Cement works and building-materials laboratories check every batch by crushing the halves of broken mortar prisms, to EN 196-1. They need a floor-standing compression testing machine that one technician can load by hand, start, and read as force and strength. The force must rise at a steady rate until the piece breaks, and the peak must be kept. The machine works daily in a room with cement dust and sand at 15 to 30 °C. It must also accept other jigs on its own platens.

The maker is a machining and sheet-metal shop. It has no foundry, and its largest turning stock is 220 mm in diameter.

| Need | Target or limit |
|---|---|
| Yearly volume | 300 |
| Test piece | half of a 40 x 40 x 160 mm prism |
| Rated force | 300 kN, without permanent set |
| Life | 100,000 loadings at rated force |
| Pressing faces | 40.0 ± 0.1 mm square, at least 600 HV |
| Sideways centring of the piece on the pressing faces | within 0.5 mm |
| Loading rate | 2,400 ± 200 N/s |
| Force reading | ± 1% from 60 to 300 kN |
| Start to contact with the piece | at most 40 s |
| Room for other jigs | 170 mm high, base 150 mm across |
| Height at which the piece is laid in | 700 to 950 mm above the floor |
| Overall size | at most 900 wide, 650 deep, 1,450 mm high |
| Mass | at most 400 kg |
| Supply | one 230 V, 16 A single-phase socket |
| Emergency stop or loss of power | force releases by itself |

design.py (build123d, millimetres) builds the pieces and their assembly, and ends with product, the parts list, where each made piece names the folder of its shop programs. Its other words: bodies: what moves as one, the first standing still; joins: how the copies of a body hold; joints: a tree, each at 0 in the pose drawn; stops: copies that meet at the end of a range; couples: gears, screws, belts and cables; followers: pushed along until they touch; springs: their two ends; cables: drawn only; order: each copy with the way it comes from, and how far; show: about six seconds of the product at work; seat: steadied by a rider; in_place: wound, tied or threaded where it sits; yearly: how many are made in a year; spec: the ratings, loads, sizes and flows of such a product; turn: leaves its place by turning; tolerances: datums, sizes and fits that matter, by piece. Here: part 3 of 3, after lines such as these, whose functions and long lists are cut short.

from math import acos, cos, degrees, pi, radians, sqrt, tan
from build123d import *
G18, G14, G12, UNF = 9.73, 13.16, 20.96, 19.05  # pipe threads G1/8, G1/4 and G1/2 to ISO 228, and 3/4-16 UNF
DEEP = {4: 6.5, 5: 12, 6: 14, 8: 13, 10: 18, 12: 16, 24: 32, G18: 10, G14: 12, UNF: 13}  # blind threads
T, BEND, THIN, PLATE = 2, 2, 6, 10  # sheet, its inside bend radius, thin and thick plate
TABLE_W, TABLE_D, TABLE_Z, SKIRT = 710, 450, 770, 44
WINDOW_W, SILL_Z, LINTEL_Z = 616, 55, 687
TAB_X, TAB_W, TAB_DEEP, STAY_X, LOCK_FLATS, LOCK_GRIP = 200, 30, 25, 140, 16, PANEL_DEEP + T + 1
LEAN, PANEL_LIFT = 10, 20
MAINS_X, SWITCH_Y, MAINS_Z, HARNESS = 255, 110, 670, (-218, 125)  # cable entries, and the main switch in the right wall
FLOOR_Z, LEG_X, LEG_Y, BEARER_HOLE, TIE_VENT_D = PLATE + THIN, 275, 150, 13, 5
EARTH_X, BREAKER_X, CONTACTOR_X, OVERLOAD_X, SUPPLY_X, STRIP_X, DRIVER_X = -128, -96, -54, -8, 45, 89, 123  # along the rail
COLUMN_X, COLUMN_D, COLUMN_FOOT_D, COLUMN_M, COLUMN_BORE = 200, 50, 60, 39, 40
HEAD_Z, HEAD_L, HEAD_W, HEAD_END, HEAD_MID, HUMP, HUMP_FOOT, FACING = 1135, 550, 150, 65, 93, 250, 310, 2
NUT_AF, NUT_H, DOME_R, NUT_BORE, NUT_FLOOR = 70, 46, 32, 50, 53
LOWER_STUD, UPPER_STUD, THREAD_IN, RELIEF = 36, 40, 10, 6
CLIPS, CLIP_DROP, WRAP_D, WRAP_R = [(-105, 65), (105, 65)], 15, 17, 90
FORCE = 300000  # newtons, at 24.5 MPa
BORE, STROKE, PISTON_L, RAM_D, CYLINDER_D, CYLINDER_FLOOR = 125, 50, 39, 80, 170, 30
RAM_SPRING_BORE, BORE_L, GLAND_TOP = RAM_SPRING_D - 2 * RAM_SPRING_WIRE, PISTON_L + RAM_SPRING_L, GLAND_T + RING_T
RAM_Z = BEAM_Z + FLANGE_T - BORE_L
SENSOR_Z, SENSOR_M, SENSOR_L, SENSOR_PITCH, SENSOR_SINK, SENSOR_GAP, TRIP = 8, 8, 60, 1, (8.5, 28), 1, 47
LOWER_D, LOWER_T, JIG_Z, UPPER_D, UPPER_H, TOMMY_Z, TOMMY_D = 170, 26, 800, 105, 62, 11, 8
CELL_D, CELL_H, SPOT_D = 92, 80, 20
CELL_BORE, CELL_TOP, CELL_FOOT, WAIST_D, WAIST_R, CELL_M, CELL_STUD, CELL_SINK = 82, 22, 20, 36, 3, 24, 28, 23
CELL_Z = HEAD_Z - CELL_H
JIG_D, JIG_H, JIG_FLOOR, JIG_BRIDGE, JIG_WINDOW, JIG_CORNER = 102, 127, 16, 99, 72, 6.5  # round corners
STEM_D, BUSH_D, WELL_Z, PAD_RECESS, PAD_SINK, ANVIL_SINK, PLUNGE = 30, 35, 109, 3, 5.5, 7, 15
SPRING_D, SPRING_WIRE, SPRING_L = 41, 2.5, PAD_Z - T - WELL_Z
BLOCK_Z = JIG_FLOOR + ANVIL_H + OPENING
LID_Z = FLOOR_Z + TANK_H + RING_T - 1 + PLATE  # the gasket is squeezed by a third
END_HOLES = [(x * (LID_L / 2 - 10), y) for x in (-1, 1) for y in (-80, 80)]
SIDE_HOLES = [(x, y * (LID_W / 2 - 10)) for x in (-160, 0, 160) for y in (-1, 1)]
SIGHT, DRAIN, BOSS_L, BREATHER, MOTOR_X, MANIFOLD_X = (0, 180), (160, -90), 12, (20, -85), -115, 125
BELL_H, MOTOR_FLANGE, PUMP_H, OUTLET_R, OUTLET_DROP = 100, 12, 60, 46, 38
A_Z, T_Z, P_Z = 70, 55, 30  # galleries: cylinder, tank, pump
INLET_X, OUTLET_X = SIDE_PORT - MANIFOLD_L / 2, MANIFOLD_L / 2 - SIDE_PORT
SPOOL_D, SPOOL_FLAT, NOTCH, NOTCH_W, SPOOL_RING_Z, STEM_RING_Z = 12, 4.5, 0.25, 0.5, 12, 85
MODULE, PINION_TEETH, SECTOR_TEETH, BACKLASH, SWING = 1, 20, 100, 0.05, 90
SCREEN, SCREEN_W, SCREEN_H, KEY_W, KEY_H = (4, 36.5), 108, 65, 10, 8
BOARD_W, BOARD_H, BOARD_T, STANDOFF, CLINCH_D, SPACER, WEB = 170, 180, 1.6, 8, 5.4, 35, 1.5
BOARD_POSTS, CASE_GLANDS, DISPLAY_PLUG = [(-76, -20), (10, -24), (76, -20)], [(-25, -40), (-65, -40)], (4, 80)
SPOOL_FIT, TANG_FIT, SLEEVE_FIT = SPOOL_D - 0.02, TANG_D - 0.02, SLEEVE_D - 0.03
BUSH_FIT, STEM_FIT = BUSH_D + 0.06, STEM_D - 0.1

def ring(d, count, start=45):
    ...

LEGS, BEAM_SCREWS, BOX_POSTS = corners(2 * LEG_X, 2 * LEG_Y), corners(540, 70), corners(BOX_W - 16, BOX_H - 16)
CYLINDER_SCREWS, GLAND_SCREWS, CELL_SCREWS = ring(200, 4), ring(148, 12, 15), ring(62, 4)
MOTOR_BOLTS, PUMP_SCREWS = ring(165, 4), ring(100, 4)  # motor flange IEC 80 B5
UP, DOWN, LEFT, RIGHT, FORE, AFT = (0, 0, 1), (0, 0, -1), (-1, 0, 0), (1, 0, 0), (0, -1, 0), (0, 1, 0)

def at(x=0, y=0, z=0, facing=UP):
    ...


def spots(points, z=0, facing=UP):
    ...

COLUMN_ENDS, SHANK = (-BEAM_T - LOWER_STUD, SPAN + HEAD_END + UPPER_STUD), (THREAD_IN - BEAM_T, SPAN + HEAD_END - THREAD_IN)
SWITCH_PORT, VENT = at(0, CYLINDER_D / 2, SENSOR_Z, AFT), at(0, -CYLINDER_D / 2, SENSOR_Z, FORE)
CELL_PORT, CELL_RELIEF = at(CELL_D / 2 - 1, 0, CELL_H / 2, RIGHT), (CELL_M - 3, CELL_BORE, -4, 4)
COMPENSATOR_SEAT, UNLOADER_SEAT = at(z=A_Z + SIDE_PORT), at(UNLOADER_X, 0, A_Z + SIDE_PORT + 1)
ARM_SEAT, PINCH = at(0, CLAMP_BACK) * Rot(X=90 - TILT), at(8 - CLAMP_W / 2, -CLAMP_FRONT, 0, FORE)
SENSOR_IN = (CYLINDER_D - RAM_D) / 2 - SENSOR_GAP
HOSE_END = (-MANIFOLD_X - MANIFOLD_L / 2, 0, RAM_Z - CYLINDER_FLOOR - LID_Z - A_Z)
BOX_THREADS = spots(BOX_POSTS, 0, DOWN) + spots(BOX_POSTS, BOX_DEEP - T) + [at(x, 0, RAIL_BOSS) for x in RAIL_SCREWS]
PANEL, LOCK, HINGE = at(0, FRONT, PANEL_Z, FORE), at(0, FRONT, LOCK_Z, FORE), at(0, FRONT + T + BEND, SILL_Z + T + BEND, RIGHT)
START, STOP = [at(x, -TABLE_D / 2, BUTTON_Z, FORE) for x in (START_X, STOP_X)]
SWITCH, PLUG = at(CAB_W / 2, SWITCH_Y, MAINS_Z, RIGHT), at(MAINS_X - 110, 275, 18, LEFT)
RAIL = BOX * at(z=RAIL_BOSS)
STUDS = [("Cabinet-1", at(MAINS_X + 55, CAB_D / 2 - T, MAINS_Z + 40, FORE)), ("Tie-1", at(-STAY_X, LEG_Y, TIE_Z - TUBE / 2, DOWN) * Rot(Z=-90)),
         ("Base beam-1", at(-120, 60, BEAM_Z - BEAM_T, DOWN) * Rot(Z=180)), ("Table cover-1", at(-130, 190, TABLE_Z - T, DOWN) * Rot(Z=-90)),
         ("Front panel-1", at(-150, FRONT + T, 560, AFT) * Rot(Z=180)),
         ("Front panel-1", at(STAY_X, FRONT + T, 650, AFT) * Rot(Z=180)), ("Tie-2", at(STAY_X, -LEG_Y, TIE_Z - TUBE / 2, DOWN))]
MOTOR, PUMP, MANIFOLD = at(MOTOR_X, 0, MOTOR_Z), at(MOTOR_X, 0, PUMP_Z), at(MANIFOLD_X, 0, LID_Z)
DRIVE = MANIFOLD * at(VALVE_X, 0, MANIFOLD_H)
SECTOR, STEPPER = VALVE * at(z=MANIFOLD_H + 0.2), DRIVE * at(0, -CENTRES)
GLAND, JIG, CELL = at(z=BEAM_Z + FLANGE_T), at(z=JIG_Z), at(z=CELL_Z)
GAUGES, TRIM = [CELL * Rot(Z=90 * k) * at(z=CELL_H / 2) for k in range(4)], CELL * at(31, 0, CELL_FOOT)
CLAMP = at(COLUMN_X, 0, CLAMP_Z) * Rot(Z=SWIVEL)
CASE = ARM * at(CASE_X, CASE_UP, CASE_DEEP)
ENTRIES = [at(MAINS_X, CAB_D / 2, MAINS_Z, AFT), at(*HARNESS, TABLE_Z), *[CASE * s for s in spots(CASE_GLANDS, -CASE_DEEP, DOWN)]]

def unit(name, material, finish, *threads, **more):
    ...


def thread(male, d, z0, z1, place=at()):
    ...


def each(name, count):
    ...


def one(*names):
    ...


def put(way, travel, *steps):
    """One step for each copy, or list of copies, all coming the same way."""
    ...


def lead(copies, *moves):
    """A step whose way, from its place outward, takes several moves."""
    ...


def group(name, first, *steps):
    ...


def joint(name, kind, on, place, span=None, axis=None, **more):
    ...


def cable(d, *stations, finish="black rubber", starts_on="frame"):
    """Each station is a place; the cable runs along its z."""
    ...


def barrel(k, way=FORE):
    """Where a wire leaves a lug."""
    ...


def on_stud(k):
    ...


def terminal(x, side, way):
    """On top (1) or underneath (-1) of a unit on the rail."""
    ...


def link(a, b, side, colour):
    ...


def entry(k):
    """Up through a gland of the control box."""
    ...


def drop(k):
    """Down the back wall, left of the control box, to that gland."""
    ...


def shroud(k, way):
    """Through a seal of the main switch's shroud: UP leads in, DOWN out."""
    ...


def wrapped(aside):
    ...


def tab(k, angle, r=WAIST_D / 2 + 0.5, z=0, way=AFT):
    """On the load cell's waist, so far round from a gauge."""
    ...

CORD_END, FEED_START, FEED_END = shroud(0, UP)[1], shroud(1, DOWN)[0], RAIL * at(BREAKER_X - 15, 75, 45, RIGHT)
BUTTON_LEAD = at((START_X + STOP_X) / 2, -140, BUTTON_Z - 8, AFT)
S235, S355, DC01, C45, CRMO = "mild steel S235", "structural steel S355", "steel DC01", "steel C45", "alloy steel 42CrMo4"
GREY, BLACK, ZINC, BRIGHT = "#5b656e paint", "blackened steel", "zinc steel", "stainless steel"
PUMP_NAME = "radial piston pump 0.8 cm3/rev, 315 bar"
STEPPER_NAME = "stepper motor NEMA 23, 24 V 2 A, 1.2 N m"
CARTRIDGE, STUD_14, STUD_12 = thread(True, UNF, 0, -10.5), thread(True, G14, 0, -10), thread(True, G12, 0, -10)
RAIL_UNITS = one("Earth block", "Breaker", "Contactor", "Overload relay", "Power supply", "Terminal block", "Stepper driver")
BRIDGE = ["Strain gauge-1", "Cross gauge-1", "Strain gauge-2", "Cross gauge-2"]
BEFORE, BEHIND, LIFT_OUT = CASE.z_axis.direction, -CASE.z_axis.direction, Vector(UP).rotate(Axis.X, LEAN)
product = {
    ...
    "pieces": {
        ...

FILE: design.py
        "Bell housing": unit("pump bell housing 200 mm for IEC 80 B5", "aluminium A356", "aluminium", *[thread(False, 8, 0, 12, s) for s in spots(PUMP_SCREWS, -BELL_H)]),
        "Pump": unit(PUMP_NAME, "ductile iron", BLACK, thread(False, G12, -PUMP_H, 14 - PUMP_H), thread(False, G14, 0, -14, at(OUTLET_R, 0, -OUTLET_DROP, RIGHT))),
        "Pump shaft": unit(PUMP_NAME, C45, "steel"),
        "Pipe union": unit("cutting-ring stud union G1/4 for 10 mm pipe, NBR seal", C45, ZINC, STUD_14),
        "Check valve": unit("check valve G1/4 with cutting-ring end for 10 mm pipe, 315 bar", C45, ZINC, STUD_14),
        "Gallery plug": unit("plug G1/4 with bonded NBR seal, 400 bar", C45, ZINC, STUD_14),
        "Blanking screw": unit("taper blanking screw DIN 906 R1/8 with sealant", C45, ZINC, thread(True, G18, 0, -8)),

        "Unloading valve": unit("solenoid poppet valve cartridge C-8-2 with NBR seals, normally open, 24 V 18 W, 350 bar", C45, BLACK, CARTRIDGE),

        "Relief valve": unit("relief valve cartridge C-8-2 with NBR seals, set to 255 bar", C45, ZINC, CARTRIDGE),
        "Compensator": unit("bypass pressure compensator cartridge C-8-3 with NBR seals, 5 bar", C45, ZINC, CARTRIDGE),
        "Filter": unit("pressure filter cartridge C-8-2 with NBR seals, 25 micron, with bypass", "stainless steel 304", BRIGHT, CARTRIDGE),
        "Pressure hose": unit("compact hydraulic hose DN8, 350 bar, bend radius 55, crimped swivel ends G1/4", "rubber NBR", "black rubber",
                              *[thread(True, G14, 0, -10, s) for s in (at(facing=RIGHT), at(*HOSE_END, DOWN))], grams=400),
        "Stepper motor": unit(STEPPER_NAME, S235, BLACK, grams=700),
        "Stepper shaft": unit(STEPPER_NAME, C45, "steel"),
        "Control box": unit("sheet steel enclosure 300 x 200 x 120, IP66", DC01, "#c6c7c9 paint", *[thread(False, 5, 0, -12.5, s) for s in BOX_THREADS]),
        "Box lid": unit("gasketed cover 300 x 200 of the enclosure, IP66", DC01, "#c6c7c9 paint"),
        "Terminal block": unit("double-deck terminal block, 12 way, rail mount", "PA6 V0", "grey plastic"),
        "DIN rail": unit("DIN rail 35 x 7.5", S235, ZINC),
        "Breaker": unit("circuit breaker, 2 pole, 230 V 10 A", "PA6 V0", "white plastic"),
        "Contactor": unit("contactor 230 V 9 A, coil 24 V DC", "PA6 V0", "grey plastic"),
        "Overload relay": unit("thermal overload relay 4 to 6 A", "PA6 V0", "grey plastic"),
        "Power supply": unit("enclosed rail power supply 230 V to 24 V, 100 W", "PC V0", "grey plastic"),
        "Stepper driver": unit("microstep driver 24 V 2 A, rail mount", "PC V0", "black plastic"),
        "Mains plug": unit("earthed mains plug CEE 7/7, 230 V 16 A", "PVC", "black plastic"),
        "Earth block": unit("earth terminal block, 6 way, rail mount", "PA6 V0", "green plastic"),
        "Weld stud": unit("flanged weld stud M5 x 8", S235, "steel", thread(True, 5, 0, 8)),
        "Earth lug": unit("earth ring terminal M5", "copper", "tin"),
        "Stay eye": unit("swaged eye M5 of a 2 mm wire rope stay", "stainless steel 304", BRIGHT),
        "Toothed washer": unit("toothed lock washer DIN 6798 A 5.3", "spring steel", ZINC),
        "Display": unit("5 inch backlit TFT display module, serial, 5 V 1 W", "glass", "#4f9dfa plastic", grams=90),
        "Standoff": unit("self-clinching standoff M3 x 10, threaded through", S235, ZINC, thread(False, 3, -T, STANDOFF)),
        "Spacer": unit("hexagon spacer M3 x 35, male-female", "brass C360", "brass", thread(True, 3, 0, -6), thread(False, 3, SPACER - 8, SPACER)),
    },
    "bodies": {
        "frame": one("Floor plate"),
        "ram": one("Ram", "Piston seal", "Guide band", "Bleed screw", "Lower platen", "Centring pin", "Jig frame", "Guide bush", "Jig platen")
        + each("Platen screw", 2) + each("Specimen pin", 6) + each("Guide pin", 2),
        "plunger": one("Plunger", "Spring cup", "Top pad", "Pad screw"),
        "seat": one("Pressing block") + each("Keeper", 2) + each("Keeper screw", 2),
        "pump": one("Motor shaft", "Coupling", "Pump shaft"),
        "stepper": one("Stepper shaft", "Pinion", "Set screw"),
        "valve": one("Valve spool", "Sector gear", "Sector set screw", "Spool O-ring"),
        "start": one("Start lamp"),
        "stop": one("Stop head"),
        "mains": one("Switch knob"),
        "panel": one("Front panel", "Lock", "Lock nut", "Stay eye") + ["Earth lug-5"]
        + [f"{n}-{k}" for n in ("Weld stud", "Toothed washer", "Stud nut") for k in (5, 6)],
        "lock": one("Lock barrel", "Lock cam", "Cam screw"),
    },
    "joins": [
        *[[c, "Floor plate-1", "weld"] for c in each("Leg", 4) + one("Cabinet", "Sill")],
        *[[f"Leg-{k + 1}", other, "weld"] for k in range(4) for other in (f"Tie-{2 - k % 2}", f"Bearer-{2 - k // 2}")],
        *[[c, "Cabinet-1", "weld"] for c in one("Sill", "Lintel")],
        *[[c, base, "weld"] for c, (base, _) in zip(each("Weld stud", 7), STUDS)],
        *[[c, "Cabinet-1", "crimp"] for c in each("Rivet nut", 4)],
        *[[c, "Tank-1", "weld"] for c in each("Tank end", 2) + each("Weld socket", 2)],
        *[[c, "Table cover-1", "glue"] for c in each("Column ring", 2)],
        *[[c, "Load cell element-1", "glue"] for c in BRIDGE + one("Trim strip", "Load cell case")],
        *[[c, "Controller case-1", "glue"] for c in one("Fascia", "Display")],
        *[[c, "Controller case-1", "press"] for c in each("Standoff", 7)],  # clinched
        *[[c, "Jig frame-1", "press"] for c in one("Guide bush") + each("Specimen pin", 6) + each("Guide pin", 2)],
        ["Stop pin-1", "Manifold-1", "press"], ["Dust ring-1", "Cylinder gland-1", "press"],
        *[[c, "DIN rail-1", "snap"] for c in RAIL_UNITS],
        ["Pipe union-1", "Pump pipe-1", "crimp"], ["Check valve-1", "Pump pipe-1", "crimp"], ["Pipe union-2", "Return pipe-1", "crimp"],  # cutting rings under nuts
        ["Clamp-1", "Column-2", "clamp"], ["Lower platen-1", "Ram-1", "rests"], ["Jig frame-1", "Lower platen-1", "rests"],  # both can be swivelled by hand
    ],
    "joints": [
        joint("ram", "slide", "frame", at(z=RAM_Z), [0, STROKE], holds_by="load"),  # only its seals' drag keeps it from turning
        joint("plunger", "slide", "ram", JIG * at(z=JIG_BRIDGE), [-PLUNGE, 0]),  # it may also turn; the guide pins keep the block square
        joint("seat", "ball", "plunger", JIG * at(z=BLOCK_Z), {"tilt": [-1.4, 1.4], "lean": [-1.4, 1.4], "turn": [-0.9, 0.9]}),
        joint("pump", "hinge", "frame", MOTOR),
        joint("stepper", "hinge", "frame", STEPPER, [-SWING * SECTOR_TEETH / PINION_TEETH, 0], DOWN),
        joint("valve", "hinge", "frame", DRIVE, [0, SWING], DOWN),
        joint("start", "slide", "frame", START, [-2, 0]),
        joint("stop", "slide", "frame", STOP, [-4, 0], holds_by=one("Emergency stop", "Stop head")),  # a twist releases it
        joint("mains", "hinge", "frame", SWITCH, [0, 90], holds_by=one("Main switch", "Switch knob")),
        joint("panel", "hinge", "frame", HINGE, [0, LEAN], after={"lock": 90}, holds_by=one("Lock cam", "Lintel")),
        joint("lock", "hinge", "panel", LOCK, [0, 90], holds_by=one("Lock", "Lock barrel")),
    ],
    "stops": [
        {"joint": "ram", "at": 0, "between": one("Ram", "Cylinder")},
        {"joint": "ram", "at": STROKE, "between": one("Ram", "Cylinder gland")},
        {"joint": "plunger", "at": 0, "between": one("Plunger", "Jig frame")},
        {"joint": "plunger", "at": -PLUNGE, "between": one("Spring cup", "Jig frame")},
        *[{"joint": "valve", "at": a, "between": one("Sector gear", "Stop pin")} for a in (0, SWING)],
        {"joint": "panel", "at": 0, "between": one("Front panel", "Lintel")},
    ],
    "couples": [{"follows": "valve", "drive": "stepper", "ratio": -PINION_TEETH / SECTOR_TEETH, "between": one("Sector gear", "Pinion")}],
    "followers": [{"joint": "plunger", "between": one("Top pad", "Upper platen"), "toward": 1}],
    "springs": [{"copy": "Return spring-1", "from": ["ram", [0, 0, JIG_Z + WELL_Z]], "to": ["plunger", [0, 0, JIG_Z + WELL_Z + SPRING_L]]},
                {"copy": "Ram spring-1", "from": ["frame", [0, 0, RAM_Z + BORE_L]], "to": ["ram", [0, 0, RAM_Z + PISTON_L]]}],
    "cables": [
        # Mains: live and neutral through main switch, breaker, contactor and overload relay to the motor
        cable(8, PLUG * at(facing=DOWN), at(MAINS_X, 295, 120), at(MAINS_X, 295, MAINS_Z - 60),
              *[ENTRIES[0] * at(z=z, facing=DOWN) for z in (28, -40)], *shroud(0, UP)),
        cable(8, *shroud(1, DOWN), at(150, 185, 650, LEFT), *drop(1), RAIL * at(EARTH_X, -35, 65, AFT), RAIL * at(EARTH_X, 45, 65, AFT), FEED_END),
        cable(8, MOTOR * at(45, -105, 140, RIGHT), MOTOR * at(125, 0, 90, AFT), at(25, 120, 295, AFT), *entry(2)),
        *[c for x, colour in ((-9, "brown plastic"), (9, "blue plastic")) for c in (
            cable(2.5, CORD_END, SWITCH * at(x / 2, 5, -40), finish=colour),
            cable(2.5, SWITCH * at(x / 2, -5, -40, DOWN), FEED_START, finish=colour),
            cable(2.5, FEED_END, terminal(BREAKER_X + x, 1, DOWN), finish=colour),
            link(BREAKER_X + x, CONTACTOR_X + x, -1, colour), link(BREAKER_X + x, SUPPLY_X + x, -1, colour),
            link(CONTACTOR_X + x, OVERLOAD_X + x, 1, colour),
            cable(2.5, entry(2)[1], terminal(OVERLOAD_X + x, -1, UP), finish=colour))],
        # Earth: the cord has a stud of its own; from a second one the block serves rail and box, load frame, table cover, motor, 24 V minus and front panel
        *[cable(2.5, *way, finish="green plastic") for way in (
            (CORD_END, *shroud(2, DOWN), at(MAINS_X + 20, 150, MAINS_Z + 25, AFT), barrel(0, AFT)),
            (barrel(1), *drop(0)[1:], terminal(EARTH_X - 8, -1, UP)),
            (barrel(2), at(-80, 110, 540, DOWN), *drop(0)[1:], terminal(EARTH_X - 4, -1, UP)),
            (barrel(3), *drop(0), terminal(EARTH_X, -1, UP)),
            (entry(2)[1], terminal(EARTH_X + 8, -1, UP)))],
        link(EARTH_X + 8, SUPPLY_X + 18, 1, "green plastic"),
        cable(2.5, barrel(4), at(-100, -190, 330, RIGHT), at(-30, -150, 480, AFT), at(-24, 110, 300, AFT), *entry(0), terminal(EARTH_X + 4, -1, UP),
              finish="green plastic", starts_on="panel"),
        cable(2, barrel(5), at(STAY_X, -195, 534, AFT), barrel(6, AFT), finish=BRIGHT, starts_on="panel"),
        # 24 V: stop button and overload contact feed the two coils, which the board switches to minus through the harness
        *[link(SUPPLY_X + x, DRIVER_X + x, 1, colour) for x, colour in ((-9, "red plastic"), (9, "black plastic"))],
        link(OVERLOAD_X - 18, CONTACTOR_X + 18, 1, "red plastic"),
        *[link(x, STRIP_X + 6 * k - 12, 1, "red plastic") for k, x in enumerate((CONTACTOR_X, OVERLOAD_X + 18, SUPPLY_X - 18))],
        *[link(x, STRIP_X + 6 * k + 6, 1, "black plastic") for k, x in enumerate((SUPPLY_X, DRIVER_X))],
        *[cable(4, button * at(z=-40, facing=DOWN), BUTTON_LEAD) for button in (START, STOP)],
        cable(6, BUTTON_LEAD, BUTTON_LEAD * at(z=200), at(150, 195, 700, LEFT), *drop(5), terminal(STRIP_X, -1, UP)),
        cable(5, MANIFOLD * UNLOADER_SEAT * at(0, 17, 40, AFT), at(110, 115, 300, AFT), *entry(3), terminal(STRIP_X - 12, -1, UP)),
        cable(4, GLAND * SWITCH_PORT * at(z=SENSOR_L - SENSOR_IN), *drop(4), terminal(STRIP_X - 6, -1, UP)),
        cable(5, STEPPER * at(28.2, 0, -45, RIGHT), STEPPER * at(90, -10, 10, RIGHT), MANIFOLD * at(115, 0, 120, AFT), at(225, 115, 300, AFT),
              *entry(7), terminal(DRIVER_X, -1, UP)),
        # The harness rises behind the left column; it and the load cell's cable run under the crosshead to the controller
        cable(8, *[s * at(facing=DOWN) for s in [*drop(6), terminal(STRIP_X + 8, -1, UP)][::-1]],
              *[at(*HARNESS, z) for z in (TABLE_Z - 60, HEAD_Z - 50)], at(20 - COLUMN_X, 105, HEAD_Z - CLIP_DROP, RIGHT),
              *spots(CLIPS, HEAD_Z - CLIP_DROP, RIGHT), *wrapped(-2.7), ENTRIES[2] * at(z=35, facing=DOWN), ENTRIES[2] * at(z=-THIN - SPACER, facing=DOWN)),
        cable(5, TRIM * at(-2, 0, 1), *[CELL * CELL_PORT * at(z=z) for z in (-9, 48)], at(CLIPS[1][0] + 12, 25, HEAD_Z - 20),
              *wrapped(4.2), ENTRIES[3] * at(z=30, facing=DOWN), ENTRIES[3] * at(z=-THIN - SPACER, facing=DOWN)),
        cable(WRAP_D, *wrapped(0)),  # spiral wrap round both
        # The bridge: gauges along and across the load follow each other round the ring, and each corner has a lead to the trim strip
        *[cable(0.4, *[tab(k, a) for a in (6, 45, 84)]) for k in range(4)],
        *[cable(0.4, tab(k, 6, way=RIGHT), *[tab(k, a, 24 + k, -10) for a in range(45, 360 - 90 * k, 90)], TRIM * at(2 * k - 3, -10, 1, DOWN)) for k in range(4)],
        cable(2, *[CASE * s for s in (at(SCREEN[0], SCREEN[1] + 37.5, -T - 3, AFT), at(SCREEN[0], BOARD_H / 2 + 4, -12, DOWN),
                                      at(SCREEN[0], BOARD_H / 2 - 3, -22, FORE), at(*DISPLAY_PLUG, -T - STANDOFF - BOARD_T))]),  # display lead
    ],
    "order": [
        {"put": one("Floor plate")},
        *put(UP, 50, each("Leg", 4)), *put(UP, 150, each("Tie", 2), each("Bearer", 2)),
        *put(UP, 800, "Cabinet-1"), *put(FORE, 60, "Sill-1", "Lintel-1"), *put(FORE, 15, "Weld stud-1"), *put(DOWN, 15, "Weld stud-2", "Weld stud-7"),
        *put(DOWN, 20, each("Foot", 2)), *[lead(each("Foot screw", 4)[k:k + 2], (0, 0, 80), (100 - 100 * k, 0, 0), (0, -400, 0)) for k in (0, 2)],
        *on_stud(0), *on_stud(1), *on_stud(6),
        group("box", "Control box-1", *put(DOWN, 20, each("Cable gland", 11)[3:]), lead(each("Gland nut", 10)[2:], (0, 0, 20), (0, -120, 0)),
              *put(FORE, 150, "DIN rail-1", each("Rail screw", 3), RAIL_UNITS, "Box lid-1", each("Box screw", 8)[4:])),
        *put(FORE, 460, "@box"), *put(AFT, 60, each("Box screw", 4), "Cable gland-1"), lead(["Gland nut-1"], (0, -20, 0), (0, 0, 150)),
        *put(RIGHT, 60, one("Main switch", "Switch knob")), *[lead([c], (-42, 0, 0), (0, 0, 150)) for c in ("Button nut-3", "Terminal shroud-1")],
        *put(LEFT, 20, each("Rivet nut", 4)[:2]), *put(RIGHT, 20, each("Rivet nut", 4)[2:]),
        group("spool", "Valve spool-1", *put(UP, 120, "Spool O-ring-1")),
        group("sleeve", "Valve sleeve-1", *put(UP, 120, each("Sleeve O-ring", 3), "Stem O-ring-1")),
        group("drive", "Stepper plate-1", *put(DOWN, 70, one("Stepper motor", "Stepper shaft"), each("Stepper screw", 4))),
        group("valve block", "Manifold-1",
              *put(UP, 110, "@sleeve", *one("Stop pin", "Compensator", "Unloading valve")), *put(AFT, 30, "Sleeve screw-1"),
              *put(RIGHT, 40, "Blanking screw-1", "Relief valve-1"), *put(LEFT, 40, "Gallery plug-1", "Filter-1"),
              *put(DOWN, 130, "@spool", "Check valve-1", "Pipe union-2", "Return pipe-1"),
              *put(UP, 140, "@drive", each("Plate screw", 2), "Sector gear-1", "Pinion-1"),
              *put((-1, 1, 0), 40, "Sector set screw-1"), *put(FORE, 40, "Set screw-1")),
        group("lid", "Tank lid-1", *put(UP, 110, "Bell housing-1"),
              *put(DOWN, 60, one("Pump", "Pump shaft"), each("Pump screw", 4), "Strainer-1"), *put(RIGHT, 30, "Pipe union-1", "Pump pipe-1"),
              *put(UP, 200, "Coupling-1", one("Motor", "Motor shaft")),
              *[lead([c], (0, 0, 38), (0, y, 0)) for c, (_, y) in zip(each("Motor bolt", 4), MOTOR_BOLTS)],
              *put(UP, 200, "@valve block", "Breather-1"), *put(DOWN, 30, each("Manifold screw", 4))),
        group("power unit", "Tank-1", *put(RIGHT, 30, "Tank end-1"), *put(LEFT, 30, "Tank end-2"),
              *put(DOWN, 30, "Weld socket-2"), *put(FORE, 30, "Weld socket-1", "Sight glass-1"), *put(DOWN, 30, "Drain hose-1"), *put(LEFT, 12, "Drain plug-1"),
              *put(UP, 220, "Tank gasket-1", "@lid", each("Lid screw", 10)),
              *[lead([c], (0, 0, -20), (x / 2, y / 2, 0)) for c, (x, y) in zip(each("Lid nut", 10), END_HOLES + SIDE_HOLES)]),
        lead(["@power unit"], (0, 0, SILL_Z - FLOOR_Z + 2), (0, -450, 0)), lead(each("Tank screw", 4), (0, 0, 60), (0, -450, 0)),
        group("piston", "Ram-1", *put(DOWN, 30, "Piston seal-1"), {"put": one("Guide band"), "in_place": "wound"}, *put(UP, 40, "Bleed screw-1")),
        group("gland", "Cylinder gland-1", {"put": one("Rod band"), "in_place": "wound"}, *put(UP, 20, "Wiper-1"),
              *put(AFT, 80, "Travel switch-1"), *put(FORE, 20, "Vent filter-1")),
        # The gland is drawn down against the ram's spring, and let up again, on two long screws
        group("press", "Base beam-1", *put(DOWN, 15, "Weld stud-3"), *on_stud(2),
              *put(UP, 200, "Cylinder-1", each("Cylinder screw", 4), "@piston", "Ram spring-1", "@gland", each("Gland screw", len(GLAND_SCREWS)), each("Column", 2)),
              *put(DOWN, 50, each("Column nut", 2))),
        *put(UP, 220, "@press"),
        *[lead([f"{n}-{k + 1}"], (0, 0, -70), (-x / 4, -60, 0), (0, -400, 0)) for n in ("Beam washer", "Beam screw") for k, (x, _) in enumerate(BEAM_SCREWS)],
        {"put": one("Pressure hose"), "in_place": "threaded"},  # bent into place and screwed in at both ends
        group("door", "Front panel-1", *put(AFT, 15, ["Weld stud-5", "Weld stud-6"]), *on_stud(4), *on_stud(5),
              *put(FORE, 40, one("Lock", "Lock barrel")), *put(AFT, 40, "Lock nut-1")),
        lead(["@door"], tuple(LIFT_OUT * PANEL_LIFT), (0, -100, 0)) | {"turn": {"at": tuple(HINGE.position), "axis": RIGHT, "angle": LEAN}},
        *[lead(one(n), (0, 15, 0), (0, 0, 200)) for n in ("Lock cam", "Cam screw")],
        group("table", "Table cover-1", *put(DOWN, 15, "Weld stud-4"), *on_stud(3),
              *put(UP, 20, "Cable gland-2"), *put(DOWN, 60, each("Column ring", 2), "Gland nut-2"),
              *put(FORE, 60, one("Start button", "Start lamp"), one("Emergency stop", "Stop head")), *put(AFT, 50, each("Button nut", 2))),
        *put(UP, 550, "@table"), *put(LEFT, 20, each("Cover screw", 4)[:2]), *put(RIGHT, 20, each("Cover screw", 4)[2:]),
        *put(UP, 30, "Dust ring-1", "Lower platen-1", "Centring pin-1"),
        group("load cell", "Load cell element-1", *[s for c, xy in zip(BRIDGE, ring(2, 4, 0)) for s in put((*xy, 0), 40, c)], *put(RIGHT, 30, "Trim strip-1"),
              *put(DOWN, 110, "Case O-ring-1"), *put(UP, 110, "Load cell case-1"), *put(RIGHT, 20, "Signal gland-1")),

        group("head", "Crosshead-1", *put(DOWN, 40, "@load cell", "Upper platen-1", each("Cable clip", 2)), *put(UP, 120, each("Load cell screw", 4))),
        *put(UP, 280, "Clamp-1"), *put((CLAMP * PINCH).z_axis.direction, 50, "Clamp screw-1"), *put(UP, 260, "@head", each("Cap nut", 2)),
        group("back", "Controller back-1", *put(BEHIND, 20, "Cable gland-3", "Signal gland-2")),
        group("controller", "Controller case-1", *put(BEFORE, 20, each("Standoff", 7), "Fascia-1"),
              *put(BEHIND, 70, "Display-1", "Key mat-1", "Board-1", each("Board screw", 3), each("Spacer", 4), "@back", each("Back screw", 4), "Arm-1", each("Arm screw", 4))),
        *put(BEHIND, 100, "@controller", each("Seat screw", 3)),

        group("jig", "Jig frame-1", *put(UP, 60, "Guide bush-1"),
              {"put": one("Plunger"), "path": [[0, 0, -52], [0, -90, 0]]}, {"put": one("Pressing block"), "path": [[0, 0, -15], [0, -90, 0]]},
              *put(FORE, 80, "Keeper-1", "Keeper screw-1", "Jig platen-1"), *put(AFT, 80, "Keeper-2", "Keeper screw-2"),
              *put(DOWN, 40, each("Platen screw", 2), each("Specimen pin", 6)),
              *put(UP, 80, each("Guide pin", 2), *one("Return spring", "Spring cup", "Top pad", "Pad screw"))),
        {"put": ["@jig"], "path": [[0, 0, 10], [0, -200, 0]]}, *put(AFT, 50, "Mains plug-1"),
    ],
    "show": [
        {"move": {"start": -2}, "seconds": 0.3}, {"move": {"start": 0}, "light": True, "seconds": 0.3},
        {"move": {"stepper": -450, "pump": 720}, "seconds": 0.6},
        {"move": {"ram": 36, "pump": 2880}, "seconds": 1.6},
        {"move": {"ram": 44, "stepper": -150, "pump": 5040}, "seconds": 1.8},
        {"move": {"ram": 0, "stepper": 0}, "seconds": 1.6},
    ],
    "tolerances": {name: {"features": [{"at": [d / 2, 0, z], "size": band, "ra": ra} for d, z, band, ra in fits]} for name, *fits in (
        ("Cylinder", (BORE, -STROKE, "H8", 0.4)), ("Ram", (RAM_D, PISTON_L + STROKE, "h8", 0.4)), ("Load cell element", (WAIST_D, CELL_H / 2, "h7", 0.8)),
        ("Jig frame", (BUSH_D, JIG_BRIDGE + 5, "H6", 0.8)), ("Guide bush", (BUSH_FIT, 5, "h6", 0.8), (STEM_D, 10, "H7", 0.8)),
        ("Plunger", (STEM_FIT, 10, "h6", 0.4)), ("Valve sleeve", (SPOOL_D, T_Z, "H6", 0.4)), ("Valve spool", (SPOOL_FIT, T_Z, "h6", 0.4)))},
    "spec": {
        "size": [800, 590, 1280], "grams": 330000, "volts": 230, "watts": 900, "rpm": 1400,
        "mates": [["Manifold-1", "G1/4"], ["Cylinder-1", "G1/4"], ["Tank lid-1", "G1/2"], ["Stepper plate-1", "NEMA 23"]],
        "loads": [{"in": "Cylinder-1", "bar": 245}, {"in": "Manifold-1", "bar": 260},
                  {"on": "Upper platen-1", "newtons": FORCE, "way": UP, "at": [0, 0, CELL_Z - UPPER_H]},
                  {"on": "Lower platen-1", "newtons": FORCE, "way": DOWN, "at": [0, 0, JIG_Z]}],
        "work": [{"drive": "stepper", "by": "motor", "out": "valve", "travel": SWING, "newtons": 1700, "rated": 1200}],
        "flows": [{"of": "oil", "bar": 245, "in": [MANIFOLD_X + INLET_X, 0, LID_Z - 20], "out": [0, 0, RAM_Z - 8],
                   "open": {"stepper": -450, "valve": SWING}, "shut": {"stepper": 0, "valve": 0}, "bore": 1}],
    },
}
for name, threads in {
    "Column": [thread(True, COLUMN_M, end, z + way * RELIEF) for end, z, way in zip(COLUMN_ENDS, SHANK, (-1, 1))],
    "Cap nut": [thread(False, COLUMN_M, 0, NUT_BORE - RELIEF)],
    "Load cell element": [thread(True, CELL_M, -4, -CELL_STUD)],
    "Upper platen": [thread(False, CELL_M, UPPER_H, UPPER_H - DEEP[CELL_M])],
}.items():
    product["pieces"][name]["threads"] = threads
